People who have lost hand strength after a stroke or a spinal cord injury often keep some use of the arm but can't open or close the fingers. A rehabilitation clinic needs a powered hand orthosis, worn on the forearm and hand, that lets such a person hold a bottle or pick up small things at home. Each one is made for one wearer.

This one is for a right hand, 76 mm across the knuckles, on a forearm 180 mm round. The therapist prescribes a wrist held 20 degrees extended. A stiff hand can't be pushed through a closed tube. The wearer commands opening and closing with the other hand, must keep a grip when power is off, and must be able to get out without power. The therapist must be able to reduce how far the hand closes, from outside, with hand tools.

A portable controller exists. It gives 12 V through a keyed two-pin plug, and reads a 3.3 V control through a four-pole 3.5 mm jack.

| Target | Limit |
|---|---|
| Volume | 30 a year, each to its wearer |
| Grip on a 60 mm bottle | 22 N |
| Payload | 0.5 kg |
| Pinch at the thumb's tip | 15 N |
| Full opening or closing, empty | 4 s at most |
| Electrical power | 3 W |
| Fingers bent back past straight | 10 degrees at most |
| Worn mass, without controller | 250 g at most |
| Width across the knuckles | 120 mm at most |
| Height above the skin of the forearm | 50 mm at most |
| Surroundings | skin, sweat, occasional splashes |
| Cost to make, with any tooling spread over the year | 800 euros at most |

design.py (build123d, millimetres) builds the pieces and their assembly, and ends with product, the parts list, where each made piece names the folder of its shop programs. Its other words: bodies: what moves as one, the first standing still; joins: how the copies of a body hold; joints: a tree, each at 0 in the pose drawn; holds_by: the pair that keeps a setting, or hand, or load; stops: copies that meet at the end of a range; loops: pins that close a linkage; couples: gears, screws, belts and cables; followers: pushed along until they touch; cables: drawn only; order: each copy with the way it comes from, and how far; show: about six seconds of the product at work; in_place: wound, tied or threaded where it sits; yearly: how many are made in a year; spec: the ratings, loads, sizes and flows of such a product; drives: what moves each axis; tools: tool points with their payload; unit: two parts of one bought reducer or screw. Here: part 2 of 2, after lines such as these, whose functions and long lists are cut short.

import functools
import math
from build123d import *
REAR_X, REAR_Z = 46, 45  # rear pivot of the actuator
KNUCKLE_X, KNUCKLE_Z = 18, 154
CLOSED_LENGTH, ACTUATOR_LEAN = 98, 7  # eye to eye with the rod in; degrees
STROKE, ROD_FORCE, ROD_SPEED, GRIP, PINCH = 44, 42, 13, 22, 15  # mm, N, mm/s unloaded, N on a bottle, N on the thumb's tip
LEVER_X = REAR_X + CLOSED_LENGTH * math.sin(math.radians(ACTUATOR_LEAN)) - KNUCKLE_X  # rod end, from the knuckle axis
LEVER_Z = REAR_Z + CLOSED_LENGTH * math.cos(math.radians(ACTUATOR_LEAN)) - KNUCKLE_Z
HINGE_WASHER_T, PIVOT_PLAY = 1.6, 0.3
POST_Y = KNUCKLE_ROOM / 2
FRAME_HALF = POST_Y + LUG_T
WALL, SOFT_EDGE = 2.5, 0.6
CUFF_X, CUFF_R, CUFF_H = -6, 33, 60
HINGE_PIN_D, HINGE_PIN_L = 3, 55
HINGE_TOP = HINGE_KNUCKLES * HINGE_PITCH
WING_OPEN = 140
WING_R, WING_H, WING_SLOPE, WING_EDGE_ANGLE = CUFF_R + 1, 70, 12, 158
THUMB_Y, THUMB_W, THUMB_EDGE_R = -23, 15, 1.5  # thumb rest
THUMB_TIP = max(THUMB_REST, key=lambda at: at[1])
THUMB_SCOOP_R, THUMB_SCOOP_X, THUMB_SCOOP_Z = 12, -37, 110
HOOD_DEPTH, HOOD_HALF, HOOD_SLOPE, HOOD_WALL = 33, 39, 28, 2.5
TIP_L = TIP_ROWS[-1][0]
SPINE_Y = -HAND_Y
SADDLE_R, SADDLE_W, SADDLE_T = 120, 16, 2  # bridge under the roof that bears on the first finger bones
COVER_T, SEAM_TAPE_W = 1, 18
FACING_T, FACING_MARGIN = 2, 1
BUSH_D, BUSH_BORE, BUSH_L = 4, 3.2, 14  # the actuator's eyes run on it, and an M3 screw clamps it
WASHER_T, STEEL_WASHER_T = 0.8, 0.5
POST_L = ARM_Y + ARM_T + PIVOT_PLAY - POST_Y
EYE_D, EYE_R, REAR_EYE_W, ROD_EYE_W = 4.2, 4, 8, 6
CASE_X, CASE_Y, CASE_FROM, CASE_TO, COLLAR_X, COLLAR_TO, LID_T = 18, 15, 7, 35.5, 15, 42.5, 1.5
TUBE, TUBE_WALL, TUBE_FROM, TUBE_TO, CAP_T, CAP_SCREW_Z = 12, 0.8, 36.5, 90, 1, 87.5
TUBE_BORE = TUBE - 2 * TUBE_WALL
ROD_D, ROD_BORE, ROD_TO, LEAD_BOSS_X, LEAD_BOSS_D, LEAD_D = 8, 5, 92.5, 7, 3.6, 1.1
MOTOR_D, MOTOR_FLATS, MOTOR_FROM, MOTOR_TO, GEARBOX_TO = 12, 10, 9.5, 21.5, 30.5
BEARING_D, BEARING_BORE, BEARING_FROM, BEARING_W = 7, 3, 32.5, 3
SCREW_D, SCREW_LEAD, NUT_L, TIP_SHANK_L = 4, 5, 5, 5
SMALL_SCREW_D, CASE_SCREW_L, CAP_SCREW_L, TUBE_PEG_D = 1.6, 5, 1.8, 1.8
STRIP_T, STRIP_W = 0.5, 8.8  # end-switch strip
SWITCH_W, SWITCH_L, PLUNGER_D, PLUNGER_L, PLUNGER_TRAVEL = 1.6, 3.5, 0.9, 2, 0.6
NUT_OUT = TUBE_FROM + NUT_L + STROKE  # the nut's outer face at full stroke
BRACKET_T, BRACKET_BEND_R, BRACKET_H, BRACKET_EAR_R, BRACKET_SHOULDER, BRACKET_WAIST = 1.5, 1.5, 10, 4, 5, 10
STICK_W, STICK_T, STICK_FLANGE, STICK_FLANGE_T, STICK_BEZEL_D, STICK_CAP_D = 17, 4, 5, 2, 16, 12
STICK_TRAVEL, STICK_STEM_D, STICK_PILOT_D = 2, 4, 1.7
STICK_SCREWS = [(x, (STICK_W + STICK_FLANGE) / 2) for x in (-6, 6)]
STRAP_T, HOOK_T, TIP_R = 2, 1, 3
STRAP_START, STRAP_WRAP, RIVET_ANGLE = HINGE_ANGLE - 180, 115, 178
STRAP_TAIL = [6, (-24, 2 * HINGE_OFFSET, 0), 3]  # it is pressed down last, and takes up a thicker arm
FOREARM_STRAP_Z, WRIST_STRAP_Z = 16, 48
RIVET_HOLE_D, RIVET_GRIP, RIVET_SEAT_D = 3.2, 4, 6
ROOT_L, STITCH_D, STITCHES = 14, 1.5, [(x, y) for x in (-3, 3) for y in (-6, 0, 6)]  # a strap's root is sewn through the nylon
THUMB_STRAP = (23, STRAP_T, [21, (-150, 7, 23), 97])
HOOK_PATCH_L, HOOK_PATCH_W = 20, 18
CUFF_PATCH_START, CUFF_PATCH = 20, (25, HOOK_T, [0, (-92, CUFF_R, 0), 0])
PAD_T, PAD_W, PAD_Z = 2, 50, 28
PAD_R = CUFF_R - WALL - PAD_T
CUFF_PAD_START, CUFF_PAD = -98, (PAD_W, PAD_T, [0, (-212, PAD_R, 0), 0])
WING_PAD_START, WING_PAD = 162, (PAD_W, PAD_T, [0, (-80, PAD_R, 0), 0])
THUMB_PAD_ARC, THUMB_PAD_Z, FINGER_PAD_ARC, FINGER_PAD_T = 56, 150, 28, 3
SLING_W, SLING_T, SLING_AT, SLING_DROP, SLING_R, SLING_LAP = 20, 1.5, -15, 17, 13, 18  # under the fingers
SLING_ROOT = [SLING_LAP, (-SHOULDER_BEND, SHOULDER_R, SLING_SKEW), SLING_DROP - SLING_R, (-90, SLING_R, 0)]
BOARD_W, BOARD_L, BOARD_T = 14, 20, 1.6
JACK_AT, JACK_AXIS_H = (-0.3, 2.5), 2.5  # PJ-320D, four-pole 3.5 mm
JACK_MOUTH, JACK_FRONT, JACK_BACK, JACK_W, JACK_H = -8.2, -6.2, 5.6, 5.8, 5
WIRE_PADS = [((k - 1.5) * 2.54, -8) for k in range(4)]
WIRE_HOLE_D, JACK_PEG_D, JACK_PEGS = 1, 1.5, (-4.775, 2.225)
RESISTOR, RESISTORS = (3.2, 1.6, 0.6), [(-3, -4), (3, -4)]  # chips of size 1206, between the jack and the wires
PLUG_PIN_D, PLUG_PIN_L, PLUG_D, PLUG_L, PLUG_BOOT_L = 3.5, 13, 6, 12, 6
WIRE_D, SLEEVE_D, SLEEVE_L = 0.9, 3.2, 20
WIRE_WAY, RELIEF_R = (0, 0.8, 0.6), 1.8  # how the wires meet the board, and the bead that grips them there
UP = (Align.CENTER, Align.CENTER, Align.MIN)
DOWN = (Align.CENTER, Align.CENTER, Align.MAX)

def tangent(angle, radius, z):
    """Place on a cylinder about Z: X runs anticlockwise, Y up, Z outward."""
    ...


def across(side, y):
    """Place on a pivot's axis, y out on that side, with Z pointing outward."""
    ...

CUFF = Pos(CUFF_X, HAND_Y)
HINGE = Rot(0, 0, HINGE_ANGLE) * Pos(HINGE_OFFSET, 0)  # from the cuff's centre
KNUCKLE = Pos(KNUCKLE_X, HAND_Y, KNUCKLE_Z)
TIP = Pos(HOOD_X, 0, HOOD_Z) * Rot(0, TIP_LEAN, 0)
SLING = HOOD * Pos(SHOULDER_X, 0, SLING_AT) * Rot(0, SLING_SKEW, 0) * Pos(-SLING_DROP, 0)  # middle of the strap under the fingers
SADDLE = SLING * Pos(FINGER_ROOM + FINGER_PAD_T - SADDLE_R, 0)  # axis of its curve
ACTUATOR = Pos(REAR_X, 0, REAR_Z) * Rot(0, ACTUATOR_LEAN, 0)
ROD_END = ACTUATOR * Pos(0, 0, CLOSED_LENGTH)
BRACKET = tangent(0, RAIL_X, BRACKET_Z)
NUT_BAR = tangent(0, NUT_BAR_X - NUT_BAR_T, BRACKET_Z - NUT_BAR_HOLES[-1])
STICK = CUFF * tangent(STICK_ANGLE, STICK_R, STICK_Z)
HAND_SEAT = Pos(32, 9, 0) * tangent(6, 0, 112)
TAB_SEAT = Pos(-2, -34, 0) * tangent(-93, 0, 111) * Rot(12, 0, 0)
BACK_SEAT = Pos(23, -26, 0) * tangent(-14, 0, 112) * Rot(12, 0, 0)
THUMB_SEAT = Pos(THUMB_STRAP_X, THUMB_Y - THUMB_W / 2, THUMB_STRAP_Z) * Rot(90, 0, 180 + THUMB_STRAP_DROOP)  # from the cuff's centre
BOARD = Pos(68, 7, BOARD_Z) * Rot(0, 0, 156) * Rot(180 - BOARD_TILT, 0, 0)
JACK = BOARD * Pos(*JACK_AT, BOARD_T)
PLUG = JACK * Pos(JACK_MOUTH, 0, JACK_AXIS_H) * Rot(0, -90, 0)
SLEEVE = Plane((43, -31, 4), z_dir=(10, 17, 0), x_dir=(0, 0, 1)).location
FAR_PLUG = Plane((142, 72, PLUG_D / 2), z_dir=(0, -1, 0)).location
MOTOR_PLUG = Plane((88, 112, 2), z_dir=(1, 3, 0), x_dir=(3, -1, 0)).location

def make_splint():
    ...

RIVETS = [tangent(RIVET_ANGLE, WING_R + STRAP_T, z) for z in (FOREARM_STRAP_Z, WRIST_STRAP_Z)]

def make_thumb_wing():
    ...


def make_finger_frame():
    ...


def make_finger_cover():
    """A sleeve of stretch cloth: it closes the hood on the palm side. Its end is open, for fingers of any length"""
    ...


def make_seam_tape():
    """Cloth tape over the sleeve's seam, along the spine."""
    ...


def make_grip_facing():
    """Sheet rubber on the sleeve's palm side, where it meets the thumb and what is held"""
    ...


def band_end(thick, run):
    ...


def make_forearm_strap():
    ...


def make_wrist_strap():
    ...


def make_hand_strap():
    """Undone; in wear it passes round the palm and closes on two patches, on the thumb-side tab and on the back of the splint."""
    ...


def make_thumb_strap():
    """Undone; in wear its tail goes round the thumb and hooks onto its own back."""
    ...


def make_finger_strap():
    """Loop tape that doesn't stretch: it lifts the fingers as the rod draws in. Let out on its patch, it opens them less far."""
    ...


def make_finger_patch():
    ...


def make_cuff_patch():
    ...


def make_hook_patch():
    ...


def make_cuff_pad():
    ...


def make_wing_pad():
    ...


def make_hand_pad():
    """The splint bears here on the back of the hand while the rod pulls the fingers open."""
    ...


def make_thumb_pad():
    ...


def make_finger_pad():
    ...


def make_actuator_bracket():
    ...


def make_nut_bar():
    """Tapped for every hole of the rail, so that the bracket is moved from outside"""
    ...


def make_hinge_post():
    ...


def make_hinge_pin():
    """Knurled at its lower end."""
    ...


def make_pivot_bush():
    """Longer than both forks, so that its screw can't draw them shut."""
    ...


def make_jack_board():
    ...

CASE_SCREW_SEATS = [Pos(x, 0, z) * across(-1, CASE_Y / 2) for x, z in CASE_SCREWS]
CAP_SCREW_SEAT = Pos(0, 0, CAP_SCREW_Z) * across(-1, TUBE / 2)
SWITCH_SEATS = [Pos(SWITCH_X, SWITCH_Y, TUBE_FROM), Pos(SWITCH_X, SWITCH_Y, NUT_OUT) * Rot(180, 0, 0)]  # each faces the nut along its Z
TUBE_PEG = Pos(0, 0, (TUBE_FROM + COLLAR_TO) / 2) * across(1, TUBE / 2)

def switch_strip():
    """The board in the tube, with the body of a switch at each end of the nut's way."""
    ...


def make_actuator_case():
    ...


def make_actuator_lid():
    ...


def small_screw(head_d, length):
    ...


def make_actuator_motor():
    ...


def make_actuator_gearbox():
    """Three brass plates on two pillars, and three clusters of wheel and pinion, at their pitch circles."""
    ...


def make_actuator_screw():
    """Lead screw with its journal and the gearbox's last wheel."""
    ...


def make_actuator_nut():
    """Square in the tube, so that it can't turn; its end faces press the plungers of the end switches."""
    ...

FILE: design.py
def make_actuator_rod():
    foot = TUBE_FROM + NUT_L
    with BuildPart() as rod:
        with BuildSketch(Plane.XY.offset(foot)):
            Circle(ROD_D / 2)
            Circle(ROD_BORE / 2, mode=Mode.SUBTRACT)
        extrude(amount=ROD_TO - foot)
    return rod.part


def make_actuator_tip():
    with BuildPart() as tip:
        with BuildSketch(Plane.XZ):
            with Locations((0, CLOSED_LENGTH)):
                Circle(EYE_R)
                Rectangle(ROD_BORE, CLOSED_LENGTH - ROD_TO, align=(Align.CENTER, Align.MAX))
                Circle(EYE_D / 2, mode=Mode.SUBTRACT)
        extrude(amount=ROD_EYE_W / 2, both=True)
        with Locations((0, 0, ROD_TO)):
            Cylinder(ROD_BORE / 2, TIP_SHANK_L, align=DOWN)
    return tip.part


def make_actuator_tube():
    with BuildPart() as tube:
        with BuildSketch(Plane.XY.offset(TUBE_FROM)):
            RectangleRounded(TUBE, TUBE, 1.2)
            RectangleRounded(TUBE_BORE, TUBE_BORE, 0.4, mode=Mode.SUBTRACT)
        extrude(amount=TUBE_TO - TUBE_FROM)
        with Locations(CAP_SCREW_SEAT, TUBE_PEG):
            Cylinder(TUBE_PEG_D / 2, TUBE_WALL, align=DOWN, mode=Mode.SUBTRACT)
    return tube.part


def make_actuator_cap():
    """Guides and wipes the rod; its inner end is the nut's outer stop."""
    strip = switch_strip()
    with BuildPart() as cap:
        with BuildSketch(Plane.XY.offset(TUBE_TO)):
            RectangleRounded(TUBE, TUBE, 1.2)
        extrude(amount=CAP_T)
        with BuildSketch(Plane.XY.offset(TUBE_TO)):
            RectangleRounded(TUBE_BORE, TUBE_BORE, 0.4)
        extrude(amount=NUT_OUT - TUBE_TO)
        add(strip, mode=Mode.SUBTRACT)
        Cylinder(ROD_D / 2 + 0.05, CLOSED_LENGTH, align=UP, mode=Mode.SUBTRACT)
        with Locations(CAP_SCREW_SEAT):
            Cylinder(SMALL_SCREW_D / 2, TUBE / 2, align=DOWN, mode=Mode.SUBTRACT)
    return cap.part


def make_actuator_switch_strip():
    """Carries the lead to the motor through two end switches, each bridged by a diode."""
    board = switch_strip()
    with BuildPart() as strip:
        add(board)
        with Locations((TUBE_BORE / 2, 0, MOTOR_FROM - 1)):
            Box(STRIP_T, STRIP_W / 2, TUBE_FROM - MOTOR_FROM + 1, align=(Align.MIN, Align.CENTER, Align.MIN))
        with Locations(*SWITCH_SEATS):
            Cylinder(PLUNGER_D / 2 + 0.05, PLUNGER_L + PLUNGER_TRAVEL, align=DOWN, mode=Mode.SUBTRACT)
    return strip.part


def make_actuator_plunger():
    """An end switch's sprung button: the nut pushes it in, and the motor is cut, before the nut meets its stop."""
    with BuildPart() as plunger:
        Cylinder(PLUNGER_D / 2, PLUNGER_L, align=DOWN)
    return plunger.part


# Other bought pieces


def make_joystick():
    with BuildPart() as stick:
        with BuildSketch():
            RectangleRounded(STICK_W, STICK_W, 2)
        extrude(amount=STICK_T - 1)
        Cylinder(STICK_BEZEL_D / 2, STICK_T, align=UP)
        with BuildSketch():
            with Locations((0, STICK_W / 2)):
                RectangleRounded(STICK_W, 2 * STICK_FLANGE, 1)
            with Locations(*STICK_SCREWS):
                Circle(1.2, mode=Mode.SUBTRACT)
        extrude(amount=STICK_FLANGE_T)
        with Locations((0, 0, 1)):
            Cylinder(STICK_STEM_D / 2 + STICK_TRAVEL, STICK_T, align=UP, mode=Mode.SUBTRACT)
            Cylinder(STICK_BEZEL_D / 2 - 0.8, 1, align=UP, mode=Mode.SUBTRACT)
    return stick.part


def make_joystick_cap():
    with BuildPart() as cap:
        with Locations((0, 0, STICK_T + 0.2)):
            Cylinder(STICK_CAP_D / 2, 2.4, align=UP)
        fillet(cap.edges().sort_by(Axis.Z)[-1], 1.2)
        with Locations((0, 0, 1.05)):
            Cylinder(STICK_STEM_D / 2, STICK_T, align=UP)
            Cylinder(STICK_BEZEL_D / 2 - STICK_TRAVEL - 1, 0.9, align=UP)
    return cap.part


def make_jack():
    with BuildPart() as jack:
        with Locations((JACK_FRONT, 0)):
            Box(JACK_BACK - JACK_FRONT, JACK_W, JACK_H, align=(Align.MIN, Align.CENTER, Align.MIN))
        with Locations(Pos(JACK_MOUTH, 0, JACK_AXIS_H) * Rot(0, 90, 0)):
            Cylinder(2.3, JACK_FRONT - JACK_MOUTH, align=UP)
            Cylinder(PLUG_PIN_D / 2, PLUG_PIN_L + 0.2, align=UP, mode=Mode.SUBTRACT)
        with Locations(*[(x, 0) for x in JACK_PEGS]):
            Cylinder(JACK_PEG_D / 2 - 0.1, 1, align=DOWN)
    return jack.part


def make_resistor():
    with BuildPart() as chip:
        Box(*RESISTOR, align=UP)
    return chip.part


def make_jack_plug():
    with BuildPart() as plug:
        with BuildSketch(Plane.XZ):
            pin, grip = PLUG_PIN_D / 2, PLUG_D / 2
            Polygon((0, -PLUG_PIN_L), (pin - 0.7, -PLUG_PIN_L), (pin, 1 - PLUG_PIN_L), (pin, 0), (2.2, 0), (2.2, 1.5), (grip - 0.5, 1.5), (grip, 2.5),
                    (grip, PLUG_L - 1), (grip - 0.6, PLUG_L), (2, PLUG_L + PLUG_BOOT_L), (0, PLUG_L + PLUG_BOOT_L), align=None)
        revolve(axis=Axis.Z)
    return plug.part


def make_motor_plug():
    # Two-pin housing at 2.54 mm pitch, keyed by two ribs
    with BuildPart() as plug:
        Box(6, 4, 8, align=UP)
        with Locations((-2, 0, 1), (2, 0, 1)):
            Box(0.8, 2.7, 7, align=(Align.CENTER, Align.MAX, Align.MIN))
        with Locations((-1.27, 0, 8), (1.27, 0, 8)):
            Box(1, 1, 5, align=DOWN, mode=Mode.SUBTRACT)
    return plug.part


def make_wire_relief():
    """A bead of hot melt over the four pads: it takes a pull on the lead off the solder."""
    first, last = WIRE_PADS[0], WIRE_PADS[-1]
    with BuildPart() as bead:
        with BuildSketch():
            with Locations((0, first[1])):
                SlotCenterToCenter(last[0] - first[0] + 1, 2 * RELIEF_R)
        extrude(amount=-RELIEF_R)
        fillet(bead.edges().group_by(Axis.Z)[0], RELIEF_R - SOFT_EDGE)
        with Locations(*[Plane((*pad, 0), z_dir=WIRE_WAY).location for pad in WIRE_PADS]):
            Cylinder(WIRE_HOLE_D / 2, 6 * RELIEF_R, mode=Mode.SUBTRACT)
    return bead.part


def make_cable_tie():
    with BuildPart() as tie:
        Cylinder(LEAD_BOSS_D / 2 + 0.7, 2.5)
        with Locations((0, -LEAD_BOSS_D / 2 - 1.6, 0)):
            Box(3.2, 3, 3.4)
        with Locations(Pos(0, -LEAD_BOSS_D / 2 - 2, 0) * Rot(26, 0, 0)):
            Box(0.9, 24, 2.2, align=(Align.CENTER, Align.MAX, Align.CENTER))
        Cylinder(LEAD_BOSS_D / 2, 4, mode=Mode.SUBTRACT)
    return tie.part


def ring(bore_d, outer_d, length):
    with BuildPart() as washer:
        Cylinder(outer_d / 2, length, align=UP)
        Cylinder(bore_d / 2, length, align=UP, mode=Mode.SUBTRACT)
    return washer.part


def headed(d, length, head_d, head_h):
    """A shank down from z = 0 under a domed head."""
    with BuildPart() as screw:
        with BuildSketch(Plane.XZ):
            with BuildLine():
                rim = Polyline((0, head_h), (0, -length), (0.4 * d, -length), (d / 2, 0.1 * d - length), (d / 2, 0), (head_d / 2, 0), (head_d / 2, 0.2 * head_h))
                RadiusArc(rim @ 1, (head_d / 4, head_h), -head_d / 2)
                Line((head_d / 4, head_h), (0, head_h))
            make_face()
        revolve(axis=Axis.Z)
    return screw.part


def button_screw(d, length):
    """ISO 7380."""
    key = {3: 2, 4: 2.5}[d]
    blank = headed(d, length, 1.9 * d, 0.55 * d)
    with BuildPart() as screw:
        add(blank)
        with BuildSketch(Plane.XY.offset(0.2 * d)):
            RegularPolygon(key / 2, 6, major_radius=False)
        extrude(amount=d, mode=Mode.SUBTRACT)
    return screw.part


def make_tapping_screw():
    blank = headed(2.2, 6.5, 4.2, 1.8)
    with BuildPart() as screw:
        add(blank)
        with Locations((0, 0, 0.8)):
            Box(2, 0.5, 2, align=UP, mode=Mode.SUBTRACT)
            Box(0.5, 2, 2, align=UP, mode=Mode.SUBTRACT)
    return screw.part


def make_locknut(d=3, flats=5.5, height=2.4, collar=1.6):
    """ISO 10511 M3."""
    with BuildPart() as nut:
        with BuildSketch():
            RegularPolygon(flats / 2, 6, major_radius=False)
        extrude(amount=height)
        with Locations((0, 0, height)):
            Cone(flats / 2 - 0.15, flats / 2 - 0.55, collar, align=UP)
        Cylinder(d / 2, height + collar, align=UP, mode=Mode.SUBTRACT)
    return nut.part


def make_rivet():
    with BuildPart() as rivet:
        with BuildSketch(Plane.XZ):
            with BuildLine():
                RadiusArc((0, 1.8), (2.6, 0), 2.8)
                Polyline((2.6, 0), (1.5, 0), (1.5, -RIVET_GRIP), (2.6, -RIVET_GRIP))
                RadiusArc((2.6, -RIVET_GRIP), (0, -RIVET_GRIP - 1.8), 2.8)
                Line((0, -RIVET_GRIP - 1.8), (0, 1.8))
            make_face()
        revolve(axis=Axis.Z)
    return rivet.part


# Where the soft pieces lie
HAND_STRAP_AT = HAND_SEAT * Pos(-ROOT_L / 2, 0)
THUMB_STRAP_AT = CUFF * THUMB_SEAT * Pos(0, 0, HOOK_T)
THUMB_TAB_AT = THUMB_STRAP_AT * band_end(*THUMB_STRAP[1:]) * Pos(-HOOK_PATCH_L / 2 - 1, 0, -HOOK_T)
CUFF_STRAP_AT = [CUFF * tangent(STRAP_START, WING_R, z) * band_end(STRAP_T, STRAP_TAIL).inverse() for z in (FOREARM_STRAP_Z, WRIST_STRAP_Z)]
SLING_ROOT_AT = SLING * Pos(0, HOOD_HALF - SLING_R) * tangent(180, 0, 0) * band_end(SLING_T, SLING_ROOT).inverse()  # from the knuckle axis
FINGER_PATCH_PLACE = KNUCKLE * SLING * Pos(SLING_R, 0) * tangent(-90, HOOD_HALF, 0)
FINGER_PAD_PLACE = KNUCKLE * SADDLE * tangent(-FINGER_PAD_ARC / 2, SADDLE_R - FINGER_PAD_T, 0)
FACING_PLACE = KNUCKLE * TIP * Pos(-COVER_T, 0) * Rot(0, -90, 0)
THUMB_PAD_PLACE = CUFF * Pos(THUMB_SCOOP_X + THUMB_SCOOP_R, THUMB_Y) * tangent(180 - THUMB_PAD_ARC / 2, THUMB_SCOOP_R - PAD_T, THUMB_PAD_Z)

if __name__ == "__main__":
    post, hook_patch, cuff_patch, plug, rivet = make_hinge_post(), make_hook_patch(), make_cuff_patch(), make_jack_plug(), make_rivet()
    hinge_screw, pivot_screw, locknut, stick_screw = button_screw(4, 6), button_screw(3, 20), make_locknut(), make_tapping_screw()
    hinge_washer, eye_washer, steel_washer, case_screw = ring(6.4, 12, HINGE_WASHER_T), ring(4.3, 9, WASHER_T), ring(3.2, 7, STEEL_WASHER_T), small_screw(2.6, CASE_SCREW_L)
    bush, plunger, resistor = make_pivot_bush(), make_actuator_plunger(), make_resistor()
    eyes = [(ACTUATOR, REAR_EYE_W), (ROD_END, ROD_EYE_W)]
    assembly = Compound(children=[
        Pos() * make_splint(),  # Splint-1
        CUFF * make_thumb_wing(),  # Thumb wing-1
        CUFF * HINGE * Pos(0, 0, HINGE_TOP - HINGE_PIN_L) * make_hinge_pin(),  # Hinge pin-1
        KNUCKLE * make_finger_frame(),  # Finger frame-1
        KNUCKLE * TIP * make_finger_cover(),  # Finger cover-1
        KNUCKLE * TIP * make_seam_tape(),  # Seam tape-1
        FACING_PLACE * make_grip_facing(),  # Grip facing-1
        KNUCKLE * SLING_ROOT_AT * make_finger_strap(),  # Finger strap-1
        FINGER_PATCH_PLACE * make_finger_patch(),  # Finger patch-1
        FINGER_PAD_PLACE * make_finger_pad(),  # Finger pad-1
        *[KNUCKLE * across(side, POST_Y) * post for side in (-1, 1)],  # Hinge post
        *[KNUCKLE * across(side, FRAME_HALF + PIVOT_PLAY / 2) * hinge_washer for side in (-1, 1)],  # Hinge washer
        *[KNUCKLE * across(side, POST_Y + POST_L) * hinge_screw for side in (-1, 1)],  # Hinge screw
        BRACKET * make_actuator_bracket(),  # Actuator bracket-1
        BRACKET * Pos(0, 0, BRACKET_T) * steel_washer,  # Bracket washer-1
        BRACKET * Pos(0, 0, BRACKET_T + STEEL_WASHER_T) * button_screw(3, 8),  # Bracket screw-1
        NUT_BAR * make_nut_bar(),  # Nut bar-1
        *[at * across(1, 0) * bush for at, _ in eyes],  # Pivot bush
        *[at * across(side, BUSH_L / 2) * steel_washer for at, _ in eyes for side in (-1, 1)],  # Pivot washer
        *[at * across(-1, BUSH_L / 2 + STEEL_WASHER_T) * pivot_screw for at, _ in eyes],  # Pivot screw
        *[at * across(1, BUSH_L / 2 + STEEL_WASHER_T) * locknut for at, _ in eyes],  # Locknut
        *[at * across(side, (w + PIVOT_PLAY) / 2) * eye_washer for at, w in eyes for side in (-1, 1)],  # Eye washer
        ACTUATOR * make_actuator_case(),  # Actuator case-1
        ACTUATOR * make_actuator_lid(),  # Actuator lid-1
        *[ACTUATOR * seat * case_screw for seat in CASE_SCREW_SEATS],  # Actuator lid screw
        ACTUATOR * make_actuator_motor(),  # Actuator motor-1
        ACTUATOR * make_actuator_gearbox(),  # Actuator gearbox-1
        ACTUATOR * Pos(0, 0, BEARING_FROM) * ring(BEARING_BORE + 0.04, BEARING_D, BEARING_W),  # Actuator bearing-1
        ACTUATOR * make_actuator_screw(),  # Actuator lead screw-1
        ACTUATOR * make_actuator_nut(),  # Actuator nut-1
        ACTUATOR * make_actuator_rod(),  # Actuator rod-1
        ACTUATOR * make_actuator_tip(),  # Actuator tip-1
        ACTUATOR * make_actuator_tube(),  # Actuator tube-1
        ACTUATOR * make_actuator_cap(),  # Actuator cap-1
        ACTUATOR * CAP_SCREW_SEAT * small_screw(3.2, CAP_SCREW_L),  # Actuator cap screw-1
        ACTUATOR * make_actuator_switch_strip(),  # Actuator switch strip-1
        *[ACTUATOR * seat * Pos(0, 0, out) * plunger for seat, out in zip(SWITCH_SEATS, (0, PLUNGER_TRAVEL))],  # Actuator plunger
        ACTUATOR * Pos(LEAD_BOSS_X, 0, 2) * make_cable_tie(),  # Cable tie-1
        MOTOR_PLUG * make_motor_plug(),  # Motor plug-1
        STICK * make_joystick(),  # Joystick-1
        STICK * make_joystick_cap(),  # Joystick cap-1
        *[STICK * Pos(*at, STICK_FLANGE_T) * stick_screw for at in STICK_SCREWS],  # Joystick screw
        SLEEVE * ring(SLEEVE_D - 0.6, SLEEVE_D, SLEEVE_L),  # Wire sleeve-1
        BOARD * make_jack_board(),  # Jack board-1
        BOARD * make_wire_relief(),  # Wire relief-1
        JACK * make_jack(),  # Jack-1
        *[BOARD * Pos(*at, BOARD_T) * resistor for at in RESISTORS],  # Resistor
        *[at * plug for at in (PLUG, FAR_PLUG)],  # Jack plug
        CUFF_STRAP_AT[0] * make_forearm_strap(),  # Forearm strap-1
        CUFF_STRAP_AT[1] * make_wrist_strap(),  # Wrist strap-1
        *[CUFF * at * steel_washer for at in RIVETS],  # Rivet washer
        *[CUFF * at * Pos(0, 0, STEEL_WASHER_T) * rivet for at in RIVETS],  # Rivet
        *[CUFF * tangent(CUFF_PATCH_START, CUFF_R, z) * cuff_patch for z in (FOREARM_STRAP_Z, WRIST_STRAP_Z)],  # Cuff patch
        HAND_STRAP_AT * make_hand_strap(),  # Hand strap-1
        THUMB_STRAP_AT * make_thumb_strap(),  # Thumb strap-1
        *[at * hook_patch for at in (BACK_SEAT, TAB_SEAT, CUFF * THUMB_SEAT * Pos(HOOK_PATCH_L / 2 + 0.5, 2), THUMB_TAB_AT)],  # Hook patch
        CUFF * tangent(CUFF_PAD_START, PAD_R, PAD_Z) * make_cuff_pad(),  # Cuff pad-1
        CUFF * tangent(WING_PAD_START, PAD_R, PAD_Z) * make_wing_pad(),  # Wing pad-1
        Pos() * make_hand_pad(),  # Hand pad-1
        THUMB_PAD_PLACE * make_thumb_pad(),  # Thumb pad-1
    ])


def point(place, *at):
    return list((place * Pos(*at)).position)


def way(place, *along):
    return list((place * Pos(*along)).position - place.position)


def made(folder, material, finish, **more):
    return {"folder": folder, "material": material, "finish": finish, **more}


def small_thread(male, seat, start, end):
    return {"male": male, "d": SMALL_SCREW_D, "pitch": 0.35, "from": point(seat, 0, 0, -start), "to": point(seat, 0, 0, -end)}


def actuator_part(material, finish, grams, **more):
    return {"bought": f"micro linear actuator 12 V 3 W, 42 N, {STROKE} mm stroke, with 100:1 gearbox, lead screw and end switches", "material": material, "finish": finish, "grams": grams, **more}


def linkage(stroke):
    """The actuator's lean and the fingers' flexion, in degrees, with the rod so far out."""
    dx, dz = KNUCKLE_X - REAR_X, KNUCKLE_Z - REAR_Z
    base, lever, length = math.hypot(dx, dz), math.hypot(LEVER_X, LEVER_Z), CLOSED_LENGTH + stroke
    lean = math.atan2(dx, dz) + math.acos((base**2 + length**2 - lever**2) / (2 * base * length))
    flexion = math.atan2(length * math.cos(lean) - dz, length * math.sin(lean) - dx) - math.atan2(LEVER_Z, LEVER_X)
    return math.degrees(lean), math.degrees(flexion)


NYLON, CLOTH, BEIGE = "#1c1f24 plastic", "#17181b fabric", "#d2b391 fabric"
JOYSTICK = "thumb-slide joystick, two 5 kOhm tracks, spring centred, 3.3 V, with four leads"
ROD_AXIS = way(ACTUATOR, 0, 0, 1)
LEAN_SHUT, FLEXION = linkage(STROKE)
LEAN_MOST = math.ceil(10 * max(linkage(stroke)[0] for stroke in range(STROKE))) / 10
ACTUATOR_BODY = ["Actuator case-1", "Actuator lid-1", *[f"Actuator lid screw-{k}" for k in (1, 2, 3, 4)], "Actuator motor-1", "Actuator gearbox-1", "Actuator bearing-1",
                 "Actuator tube-1", "Actuator cap-1", "Actuator cap screw-1", "Actuator switch strip-1"]
ACTUATOR_ROD = ["Actuator rod-1", "Actuator nut-1", "Actuator tip-1"]

MOTOR_WIRES = [
    {"d": LEAD_D, "finish": f"{colour} plastic", "through": [
        ["actuator", point(ACTUATOR, LEAD_BOSS_X, side * LEAD_D / 2, MOTOR_FROM), way(ACTUATOR, 0, 0, -1)],
        ["actuator", point(ACTUATOR, LEAD_BOSS_X, side * LEAD_D / 2, -1), way(ACTUATOR, 0, 0, -1)],
        ["splint", [55, 6 + side * LEAD_D / 2, 35 + side * 0.4], [0.45, 0.85, -0.28]],
        ["splint", [70, 56 + side * LEAD_D / 2, 18 + side * 0.5], [0.28, 0.9, -0.3]],
        ["splint", point(MOTOR_PLUG, side * 1.27, 0, 0), way(MOTOR_PLUG, 0, 0, 1)]]}
    for side, colour in ((1, "red"), (-1, "black"))]
STICK_WIRES = [
    {"d": WIRE_D, "finish": f"{colour} plastic", "through": [
        ["splint", point(STICK, 1.5 * k - 2.25, 0.8 - STICK_W / 2, STICK_T - 1), way(STICK, 0, 0, 1)],
        ["splint", [28, -39 + 0.5 * b, 4 + 0.5 * a], [1, -0.1, 0]],
        ["splint", point(SLEEVE, 0.5 * a, -0.5 * b, 0), way(SLEEVE, 0, 0, 1)],
        ["splint", point(SLEEVE, 0.5 * a, -0.5 * b, SLEEVE_L), way(SLEEVE, 0, 0, 1)],
        ["splint", point(BOARD, *WIRE_PADS[k], 0), way(BOARD, *WIRE_WAY)]]}
    for k, (colour, a, b) in enumerate((("black", -1, -1), ("yellow", 1, -1), ("orange", -1, 1), ("red", 1, 1)))]
JACK_LEAD = {"d": 3, "finish": "black rubber", "through": [
    ["splint", point(PLUG, 0, 0, PLUG_L + PLUG_BOOT_L), way(PLUG, 0, 0, 1)],
    ["splint", [119, 14, 1.5], [0.8, 0.6, 0]],
    ["splint", point(FAR_PLUG, 0, 0, PLUG_L + PLUG_BOOT_L), way(FAR_PLUG, 0, 0, -1)]]}

product = {
    "name": "Powered hand orthosis",
    "yearly": 30,  # each fitted to its wearer; an estimate
    "pieces": {
        "Splint": made("splint", "PA12", NYLON),
        "Thumb wing": made("thumb_wing", "PA12", NYLON),
        "Finger frame": made("finger_frame", "PA12", NYLON),
        "Finger cover": made("finger_cover", "fabric", CLOTH),
        "Seam tape": made("seam_tape", "fabric", CLOTH),
        "Grip facing": made("grip_facing", "rubber CR", "black rubber"),
        "Finger strap": made("finger_strap", "fabric", CLOTH),
        "Finger patch": made("finger_patch", "fabric", CLOTH),
        "Forearm strap": made("forearm_strap", "fabric", BEIGE),
        "Wrist strap": made("wrist_strap", "fabric", BEIGE),
        "Hand strap": made("hand_strap", "fabric", BEIGE),
        "Thumb strap": made("thumb_strap", "fabric", BEIGE),
        "Cuff patch": made("cuff_patch", "fabric", CLOTH),
        "Hook patch": made("hook_patch", "fabric", CLOTH),
        "Cuff pad": made("cuff_pad", "foam", "black foam"),
        "Wing pad": made("wing_pad", "foam", "black foam"),
        "Hand pad": made("hand_pad", "felt", "black felt"),
        "Thumb pad": made("thumb_pad", "foam", "black foam"),
        "Finger pad": made("finger_pad", "foam", "black foam"),
        "Actuator bracket": made("actuator_bracket", "stainless steel 304", "stainless steel"),
        "Nut bar": made("nut_bar", "stainless steel 304", "stainless steel"),
        "Hinge post": made("hinge_post", "stainless steel 303", "stainless steel"),
        "Hinge pin": made("hinge_pin", "stainless steel 303", "stainless steel"),
        "Pivot bush": made("pivot_bush", "stainless steel 304", "stainless steel"),
        "Jack board": made("jack_board", "FR4", "#c8102e plastic"),
        "Actuator case": actuator_part("PA6-GF30", "#24272c plastic", 6, threads=[small_thread(False, seat, LID_T, CASE_SCREW_L + 1) for seat in CASE_SCREW_SEATS]),
        "Actuator lid": actuator_part("PA6-GF30", "#24272c plastic", 1.2),
        "Actuator lid screw": actuator_part("steel", "stainless steel", 0.1, threads=[small_thread(True, Pos(), 0, CASE_SCREW_L)]),
        "Actuator motor": actuator_part("steel", "zinc steel", 7),
        "Actuator gearbox": actuator_part("brass", "brass", 3.5),
        "Actuator bearing": actuator_part("steel", "steel", 0.6),
        "Actuator lead screw": actuator_part("steel", "steel", 5.5),
        "Actuator nut": actuator_part("brass", "brass", 3.6),
        "Actuator rod": actuator_part("aluminium", "aluminium", 4),
        "Actuator tip": actuator_part("PA6-GF30", "#24272c plastic", 0.6),
        "Actuator tube": actuator_part("aluminium", "aluminium", 5),
        "Actuator cap": actuator_part("acetal (POM)", "black plastic", 1, threads=[small_thread(False, CAP_SCREW_SEAT, TUBE_WALL, (TUBE - ROD_D) / 2)]),
        "Actuator cap screw": actuator_part("steel", "blackened steel", 0.05, threads=[small_thread(True, Pos(), 0, CAP_SCREW_L)]),
        "Actuator switch strip": actuator_part("FR4", "green plastic", 0.6),
        "Actuator plunger": actuator_part("acetal (POM)", "white plastic", 0.01),
        "Joystick": {"bought": JOYSTICK, "material": "ABS", "finish": "black plastic", "grams": 2},
        "Joystick cap": {"bought": JOYSTICK, "material": "ABS", "finish": "#2c3036 plastic", "grams": 0.4},
        "Jack": {"bought": "jack socket PJ-320D, 3.5 mm four-pole", "material": "PA6", "finish": "black plastic", "grams": 0.6},
        "Resistor": {"bought": "chip resistor 470 ohm, size 1206", "material": "FR4", "finish": "black plastic", "grams": 0.01},
        "Jack plug": {"bought": "jack plug 3.5 mm four-pole, moulded on its lead", "material": "PVC", "finish": "#1fae8e plastic", "grams": 2.5},
        "Motor plug": {"bought": "keyed two-pin plug 2.54 mm, 3 A", "material": "PA6", "finish": "black plastic", "grams": 0.3},
        "Wire sleeve": {"bought": "heat-shrink sleeve 3.2 x 20", "material": "HDPE", "finish": "black plastic", "grams": 0.1},
        "Wire relief": {"bought": "hot-melt adhesive", "material": "TPE", "finish": "clear", "grams": 0.05},
        "Cable tie": {"bought": "cable tie 2.5 mm", "material": "PA6", "finish": "white plastic", "grams": 0.1},
        "Hinge screw": {"bought": "ISO7380 M4x6", "finish": "stainless steel"},
        "Hinge washer": {"bought": "NYLON M6", "finish": "black plastic"},
        "Pivot screw": {"bought": "ISO7380 M3x20", "finish": "stainless steel"},
        "Pivot washer": {"bought": "ISO7089 M3", "finish": "stainless steel"},
        "Locknut": {"bought": "ISO10511 M3", "finish": "stainless steel"},
        "Eye washer": {"bought": "NYLON M4", "finish": "black plastic"},
        "Bracket screw": {"bought": "ISO7380 M3x8", "finish": "stainless steel"},
        "Bracket washer": {"bought": "ISO7089 M3", "finish": "stainless steel"},
        "Joystick screw": {"bought": "TAPPING 2.2x6.5", "finish": "stainless steel"},
        "Rivet": {"bought": "RIVET 3x4", "finish": "aluminium"},
        "Rivet washer": {"bought": "ISO7089 M3", "finish": "stainless steel"},
    },
    "bodies": {
        "splint": ["Splint-1"],
        "wing": ["Thumb wing-1", "Forearm strap-1", "Wrist strap-1", "Rivet-1", "Rivet-2", "Rivet washer-1", "Rivet washer-2", "Wing pad-1", "Thumb pad-1", "Thumb strap-1", "Hook patch-3", "Hook patch-4"],
        "fingers": ["Finger frame-1", "Finger cover-1", "Seam tape-1", "Grip facing-1", "Finger strap-1", "Finger patch-1", "Finger pad-1",
                    "Hinge post-1", "Hinge post-2", "Hinge screw-1", "Hinge screw-2", "Hinge washer-1", "Hinge washer-2",
                    "Pivot bush-2", "Pivot screw-2", "Pivot washer-3", "Pivot washer-4", "Locknut-2", "Eye washer-3", "Eye washer-4"],
        "actuator": [*ACTUATOR_BODY, "Cable tie-1"],
        "rod": ACTUATOR_ROD,
        "lead screw": ["Actuator lead screw-1"],
        "inner plunger": ["Actuator plunger-1"],
        "outer plunger": ["Actuator plunger-2"],
        "stick": ["Joystick cap-1"],
    },
    # The two hinge screws seat on their posts' ends with thread-locker, which is not listed
    "joins": [
        ["Hinge pin-1", "Splint-1", "press"],
        ["Hinge post-1", "Finger frame-1", "press"],
        ["Hinge post-2", "Finger frame-1", "press"],
        *[[copy, "Finger frame-1", "glue"] for copy in ("Finger cover-1", "Finger patch-1", "Finger pad-1")],
        ["Seam tape-1", "Finger cover-1", "glue"],
        ["Grip facing-1", "Finger cover-1", "sew"],
        *[[copy, "Splint-1", "glue"] for copy in ("Nut bar-1", "Cuff pad-1", "Hand pad-1", "Cuff patch-1", "Cuff patch-2", "Hook patch-1", "Hook patch-2")],
        *[[copy, "Thumb wing-1", "glue"] for copy in ("Wing pad-1", "Thumb pad-1", "Hook patch-3")],
        # Stitched through six holes in the nylon, before the pad goes on that covers the thread.
        ["Finger strap-1", "Finger frame-1", "sew"],
        ["Hand strap-1", "Splint-1", "sew"],
        # Sewn to its patch before that is glued on; in wear its own turn round the thumb lies over this root.
        ["Thumb strap-1", "Hook patch-3", "sew"],
        ["Hook patch-4", "Thumb strap-1", "sew"],
        ["Cable tie-1", "Actuator case-1", "tie"],
        ["Jack-1", "Jack board-1", "solder"],
        ["Resistor-1", "Jack board-1", "solder"],
        ["Resistor-2", "Jack board-1", "solder"],
        ["Wire relief-1", "Jack board-1", "glue"],
        ["Jack plug-1", "Jack-1", "press"],  # held by the jack's contact springs, and pulled out by hand
    ],
    "joints": [
        {"name": "rear pivot", "type": "hinge", "on": "splint", "moves": "actuator", "at": point(ACTUATOR), "axis": [0, 1, 0], "range": [LEAN_SHUT - ACTUATOR_LEAN, LEAN_MOST - ACTUATOR_LEAN]},
        {"name": "stroke", "type": "slide", "on": "actuator", "moves": "rod", "at": point(ACTUATOR, 0, 0, TUBE_TO), "axis": ROD_AXIS, "range": [0, STROKE]},
        # With the rod in, the fingers lie in line with the back of the hand; with it out, the grip facing closes to 1 mm over the thumb rest's tip.
        # The heels meet the arms' blocks just past the inner end switch. Each lower hole of the rail takes 14 to 19 degrees off the closing; the blocks then end the opening.
        {"name": "knuckle", "type": "hinge", "on": "splint", "moves": "fingers", "at": point(KNUCKLE), "axis": [0, -1, 0], "range": [0, FLEXION]},
        {"name": "lead screw", "type": "hinge", "on": "actuator", "moves": "lead screw", "at": point(ACTUATOR, 0, 0, BEARING_FROM), "axis": ROD_AXIS},
        {"name": "inner switch", "type": "slide", "on": "actuator", "moves": "inner plunger", "at": point(ACTUATOR * SWITCH_SEATS[0]), "axis": ROD_AXIS, "range": [0, PLUNGER_TRAVEL]},
        {"name": "outer switch", "type": "slide", "on": "actuator", "moves": "outer plunger", "at": point(ACTUATOR * SWITCH_SEATS[1]), "axis": ROD_AXIS, "range": [0, PLUNGER_TRAVEL]},
        {"name": "wing", "type": "hinge", "on": "splint", "moves": "wing", "at": point(CUFF * HINGE, 0, 0, HINGE_TOP / 2), "axis": [0, 0, 1], "range": [0, WING_OPEN], "holds_by": ["Wrist strap-1", "Cuff patch-2"]},
        # A spring inside centres the cap, which also slides round the cuff; only the way that commands the rod is listed
        {"name": "joystick", "type": "slide", "on": "splint", "moves": "stick", "at": point(STICK, 0, 0, 1.5), "axis": [0, 0, 1], "range": [-STICK_TRAVEL, STICK_TRAVEL], "holds_by": ["Joystick cap-1", "Joystick-1"]},
    ],
    # The rod end is unguarded: its fork comes within 2 mm of the tube's cap, on the side away from the hand.
    "loops": [{"between": ["rod", "fingers"], "at": point(ROD_END), "axis": [0, 1, 0]}],
    "couples": [{"follows": "lead screw", "drive": "stroke", "ratio": -360 / SCREW_LEAD, "between": ["Actuator lead screw-1", "Actuator nut-1"], "unit": True}],
    "followers": [
        {"joint": "inner switch", "between": ["Actuator plunger-1", "Actuator nut-1"], "toward": 1},
        {"joint": "outer switch", "between": ["Actuator plunger-2", "Actuator nut-1"], "toward": -1},
    ],
    "stops": [
        {"joint": "stroke", "at": 0, "between": ["Actuator nut-1", "Actuator case-1"]},
        {"joint": "stroke", "at": STROKE, "between": ["Actuator nut-1", "Actuator cap-1"]},
        {"joint": "wing", "at": 0, "between": ["Thumb wing-1", "Splint-1"]},
        {"joint": "wing", "at": WING_OPEN, "between": ["Thumb wing-1", "Splint-1"]},
    ],
    # The force is the catalogue's greatest, the speed its unloaded one. The rod's arm about the knuckle falls from 41 mm to 26: 22 N on a bottle, 15 N in a pinch.
    "drives": [{"joint": "stroke", "by": ["Actuator case-1", "Actuator rod-1"], "rated": ROD_FORCE, "peak": ROD_FORCE, "speed": ROD_SPEED, "brake": False}],
    "tools": [{"on": "Grip facing-1", "at": point(FACING_PLACE, 0.7 * TIP_L, SPINE_Y, FACING_T), "payload_kg": 0.5}],  # a filled half-litre bottle; an estimate
    # The controller is a box of its own, and is left out: protected battery, fuse, latching stop switch, H-bridge, microcontroller.
    # 12 V, limited to 0.25 A: battery, fuse, stop switch, H-bridge, motor plug, red and black lead, end switches, motor.
    # The bridge cuts the motor after 0.5 s at that limit or 6 s of running, and keeps it to 20% duty; the gearing then holds the grip.
    # 3.3 V, 1 mA: controller's regulator, jack lead (tip), jack board, red wire, joystick; back by the black wire (sleeve).
    # The joystick's two wipers reach two analogue inputs, each with a pull-down, by the yellow and orange wires and the jack's two rings.
    # The board's end resistors keep them between 0.45 and 2.85 V; anything else, as from a plug half or fully out, stops the motor.
    "cables": [*MOTOR_WIRES, *STICK_WIRES, JACK_LEAD],
    "order": [
        {"put": ["Splint-1"]},
        {"put": ["Nut bar-1"], "from": [-1, 0, 0], "travel": 10},
        {"put": ["Actuator bracket-1"], "from": [1, 0, 0], "travel": 10},
        {"put": ["Bracket washer-1"], "from": [1, 0, 0], "travel": 25},
        {"put": ["Bracket screw-1"], "from": [1, 0, 0], "travel": 30},
        {"put": ["Joystick-1", "Joystick cap-1"], "from": way(STICK, 0, 0, 1), "travel": 10},
        {"put": ["Joystick screw-1", "Joystick screw-2"], "from": way(STICK, 0, 0, 1), "travel": 12},
        {"put": ["Cuff pad-1"], "from": [0, 0, -1], "travel": 60},
        {"put": ["Cuff patch-1", "Cuff patch-2"], "from": [0, 1, 0], "travel": 15},
        {"put": ["Hook patch-2"], "from": way(TAB_SEAT, 0, 0, 1), "travel": 10},
        {"put": ["Hook patch-1"], "from": way(BACK_SEAT, 0, 0, 1), "travel": 10},
        {"group": "thumb strap", "steps": [
            {"put": ["Thumb strap-1"]},
            {"put": ["Hook patch-3"], "from": [0, 1, 0], "travel": 5},
            {"put": ["Hook patch-4"], "from": way(THUMB_TAB_AT, 0, 0, -1), "travel": 5}]},

        {"group": "wing", "steps": [
            {"put": ["Thumb wing-1"]},
            {"put": ["Forearm strap-1", "Wrist strap-1"], "from": [-0.7, 0.7, 0], "travel": 30},
            {"put": ["Rivet washer-1", "Rivet washer-2"], "from": way(RIVETS[0], 0, 0, 1), "travel": 10},
            {"put": ["Rivet-1", "Rivet-2"], "from": way(RIVETS[0], 0, 0, 1), "travel": 12},
            {"put": ["Wing pad-1"], "from": [0.94, 0.34, 0], "travel": 15},
            {"put": ["Thumb pad-1"], "from": [1, 0, 0], "travel": 10},
            {"put": ["@thumb strap"], "path": [[0, -2, 0], [0, 0, 80]]}]},
        {"put": ["@wing"], "from": [-1, 0.2, 0], "travel": 80},
        {"put": ["Hinge pin-1"], "from": [0, 0, -1], "travel": 60},
        {"put": ["Hand strap-1"], "from": [0.7, 0.7, 0], "travel": 30},
        {"put": ["Hand pad-1"], "path": [[-5, 0, 0], [0, 0, 70]]},
        {"group": "sleeve", "steps": [
            {"put": ["Finger cover-1"]},
            {"put": ["Grip facing-1"], "from": way(TIP, -1, 0, 0), "travel": 10},
            {"put": ["Seam tape-1"], "from": way(TIP, 1, 0, 0), "travel": 25}]},
        {"group": "fingers", "steps": [
            {"put": ["Finger frame-1"]},
            {"put": ["Finger patch-1"], "from": [0.6, -0.8, 0], "travel": 15},
            {"put": ["Finger strap-1"], "in_place": "wound"},
            {"put": ["Finger pad-1"], "path": [way(SLING, -5, 0, 0), way(SLING, 0, 0, -60)]},
            {"put": ["@sleeve"], "from": way(TIP, 0, 0, 1), "travel": 50}]},
        {"put": ["@fingers"], "from": [0, 0, 1], "travel": 30},
        {"put": ["Hinge washer-1", "Hinge washer-2"], "from": [-1, 0, 0], "travel": 15},
        {"put": ["Hinge post-1"], "from": [0, 1, 0], "travel": 15},
        {"put": ["Hinge post-2"], "from": [0, -1, 0], "travel": 15},
        {"put": ["Hinge screw-1"], "from": [0, -1, 0], "travel": 12},
        {"put": ["Hinge screw-2"], "from": [0, 1, 0], "travel": 12},
        {"put": [*ACTUATOR_BODY, *ACTUATOR_ROD, "Actuator lead screw-1", "Actuator plunger-1", "Actuator plunger-2"], "from": [1, 0, 0], "travel": 30},
        {"put": ["Eye washer-1", "Eye washer-2", "Eye washer-3", "Eye washer-4"], "from": [1, 0, 0], "travel": 15},
        {"put": ["Pivot bush-1", "Pivot bush-2"], "from": [0, -1, 0], "travel": 16},
        {"put": ["Pivot washer-1", "Pivot washer-3"], "from": [0, -1, 0], "travel": 5},
        {"put": ["Pivot screw-1", "Pivot screw-2"], "from": [0, -1, 0], "travel": 22},
        {"put": ["Pivot washer-2", "Pivot washer-4"], "from": [0, 1, 0], "travel": 8},
        {"put": ["Locknut-1", "Locknut-2"], "from": [0, 1, 0], "travel": 10},
        {"put": ["Cable tie-1"], "in_place": "tied"},
        {"put": ["Motor plug-1"], "from": [0, 0, 1], "travel": 10},
        {"put": ["Wire sleeve-1"], "from": [0, 0, 1], "travel": 10},
        {"group": "board", "steps": [
            {"put": ["Jack board-1"]},
            {"put": ["Resistor-1", "Resistor-2"], "from": way(BOARD, 0, 0, 1), "travel": 5},
            {"put": ["Jack-1"], "from": way(BOARD, 0, 0, 1), "travel": 5}]},
        {"put": ["@board"], "from": [0, 0, 1], "travel": 10},
        {"put": ["Wire relief-1"], "in_place": "poured"},
        {"put": ["Jack plug-1"], "from": way(PLUG, 0, 0, 1), "travel": 16},
        {"put": ["Jack plug-2"], "from": [0, 0, 1], "travel": 10},
    ],
    "show": [
        {"move": {"wing": 70}, "seconds": 0.5},
        {"move": {"wing": 0}, "seconds": 0.5},
        {"move": {"joystick": STICK_TRAVEL}, "seconds": 0.2},
        {"move": {"stroke": STROKE}, "seconds": STROKE / ROD_SPEED, "steady": True},
        {"move": {"joystick": -STICK_TRAVEL}, "seconds": 0.2},
        {"move": {"stroke": 0}, "seconds": STROKE / ROD_SPEED, "steady": True},
        {"move": {"joystick": 0}, "seconds": 0.2},
    ],
    "spec": {
        "grams": 200, "volts": 12, "watts": 3,
        "work": [{"drive": "stroke", "by": "motor", "out": "knuckle", "travel": round(FLEXION), "newtons": 1050, "rated": ROD_FORCE}],
        "loads": [
            {"on": "Thumb wing-1", "newtons": GRIP, "way": [-1, 0, 0], "at": point(CUFF, THUMB_SCOOP_X, THUMB_Y, THUMB_PAD_Z)},
            {"on": "Thumb wing-1", "newtons": PINCH, "way": [0, 0, -1], "at": point(CUFF, THUMB_TIP[0], THUMB_Y, THUMB_TIP[1])},
            {"on": "Finger frame-1", "newtons": GRIP, "way": [1, 0, 0], "at": point(KNUCKLE * TIP, 24, 0, 20)},
            {"on": "Actuator bracket-1", "newtons": ROD_FORCE, "way": [0, 0, -1], "at": point(ACTUATOR)},
        ],
    },
}
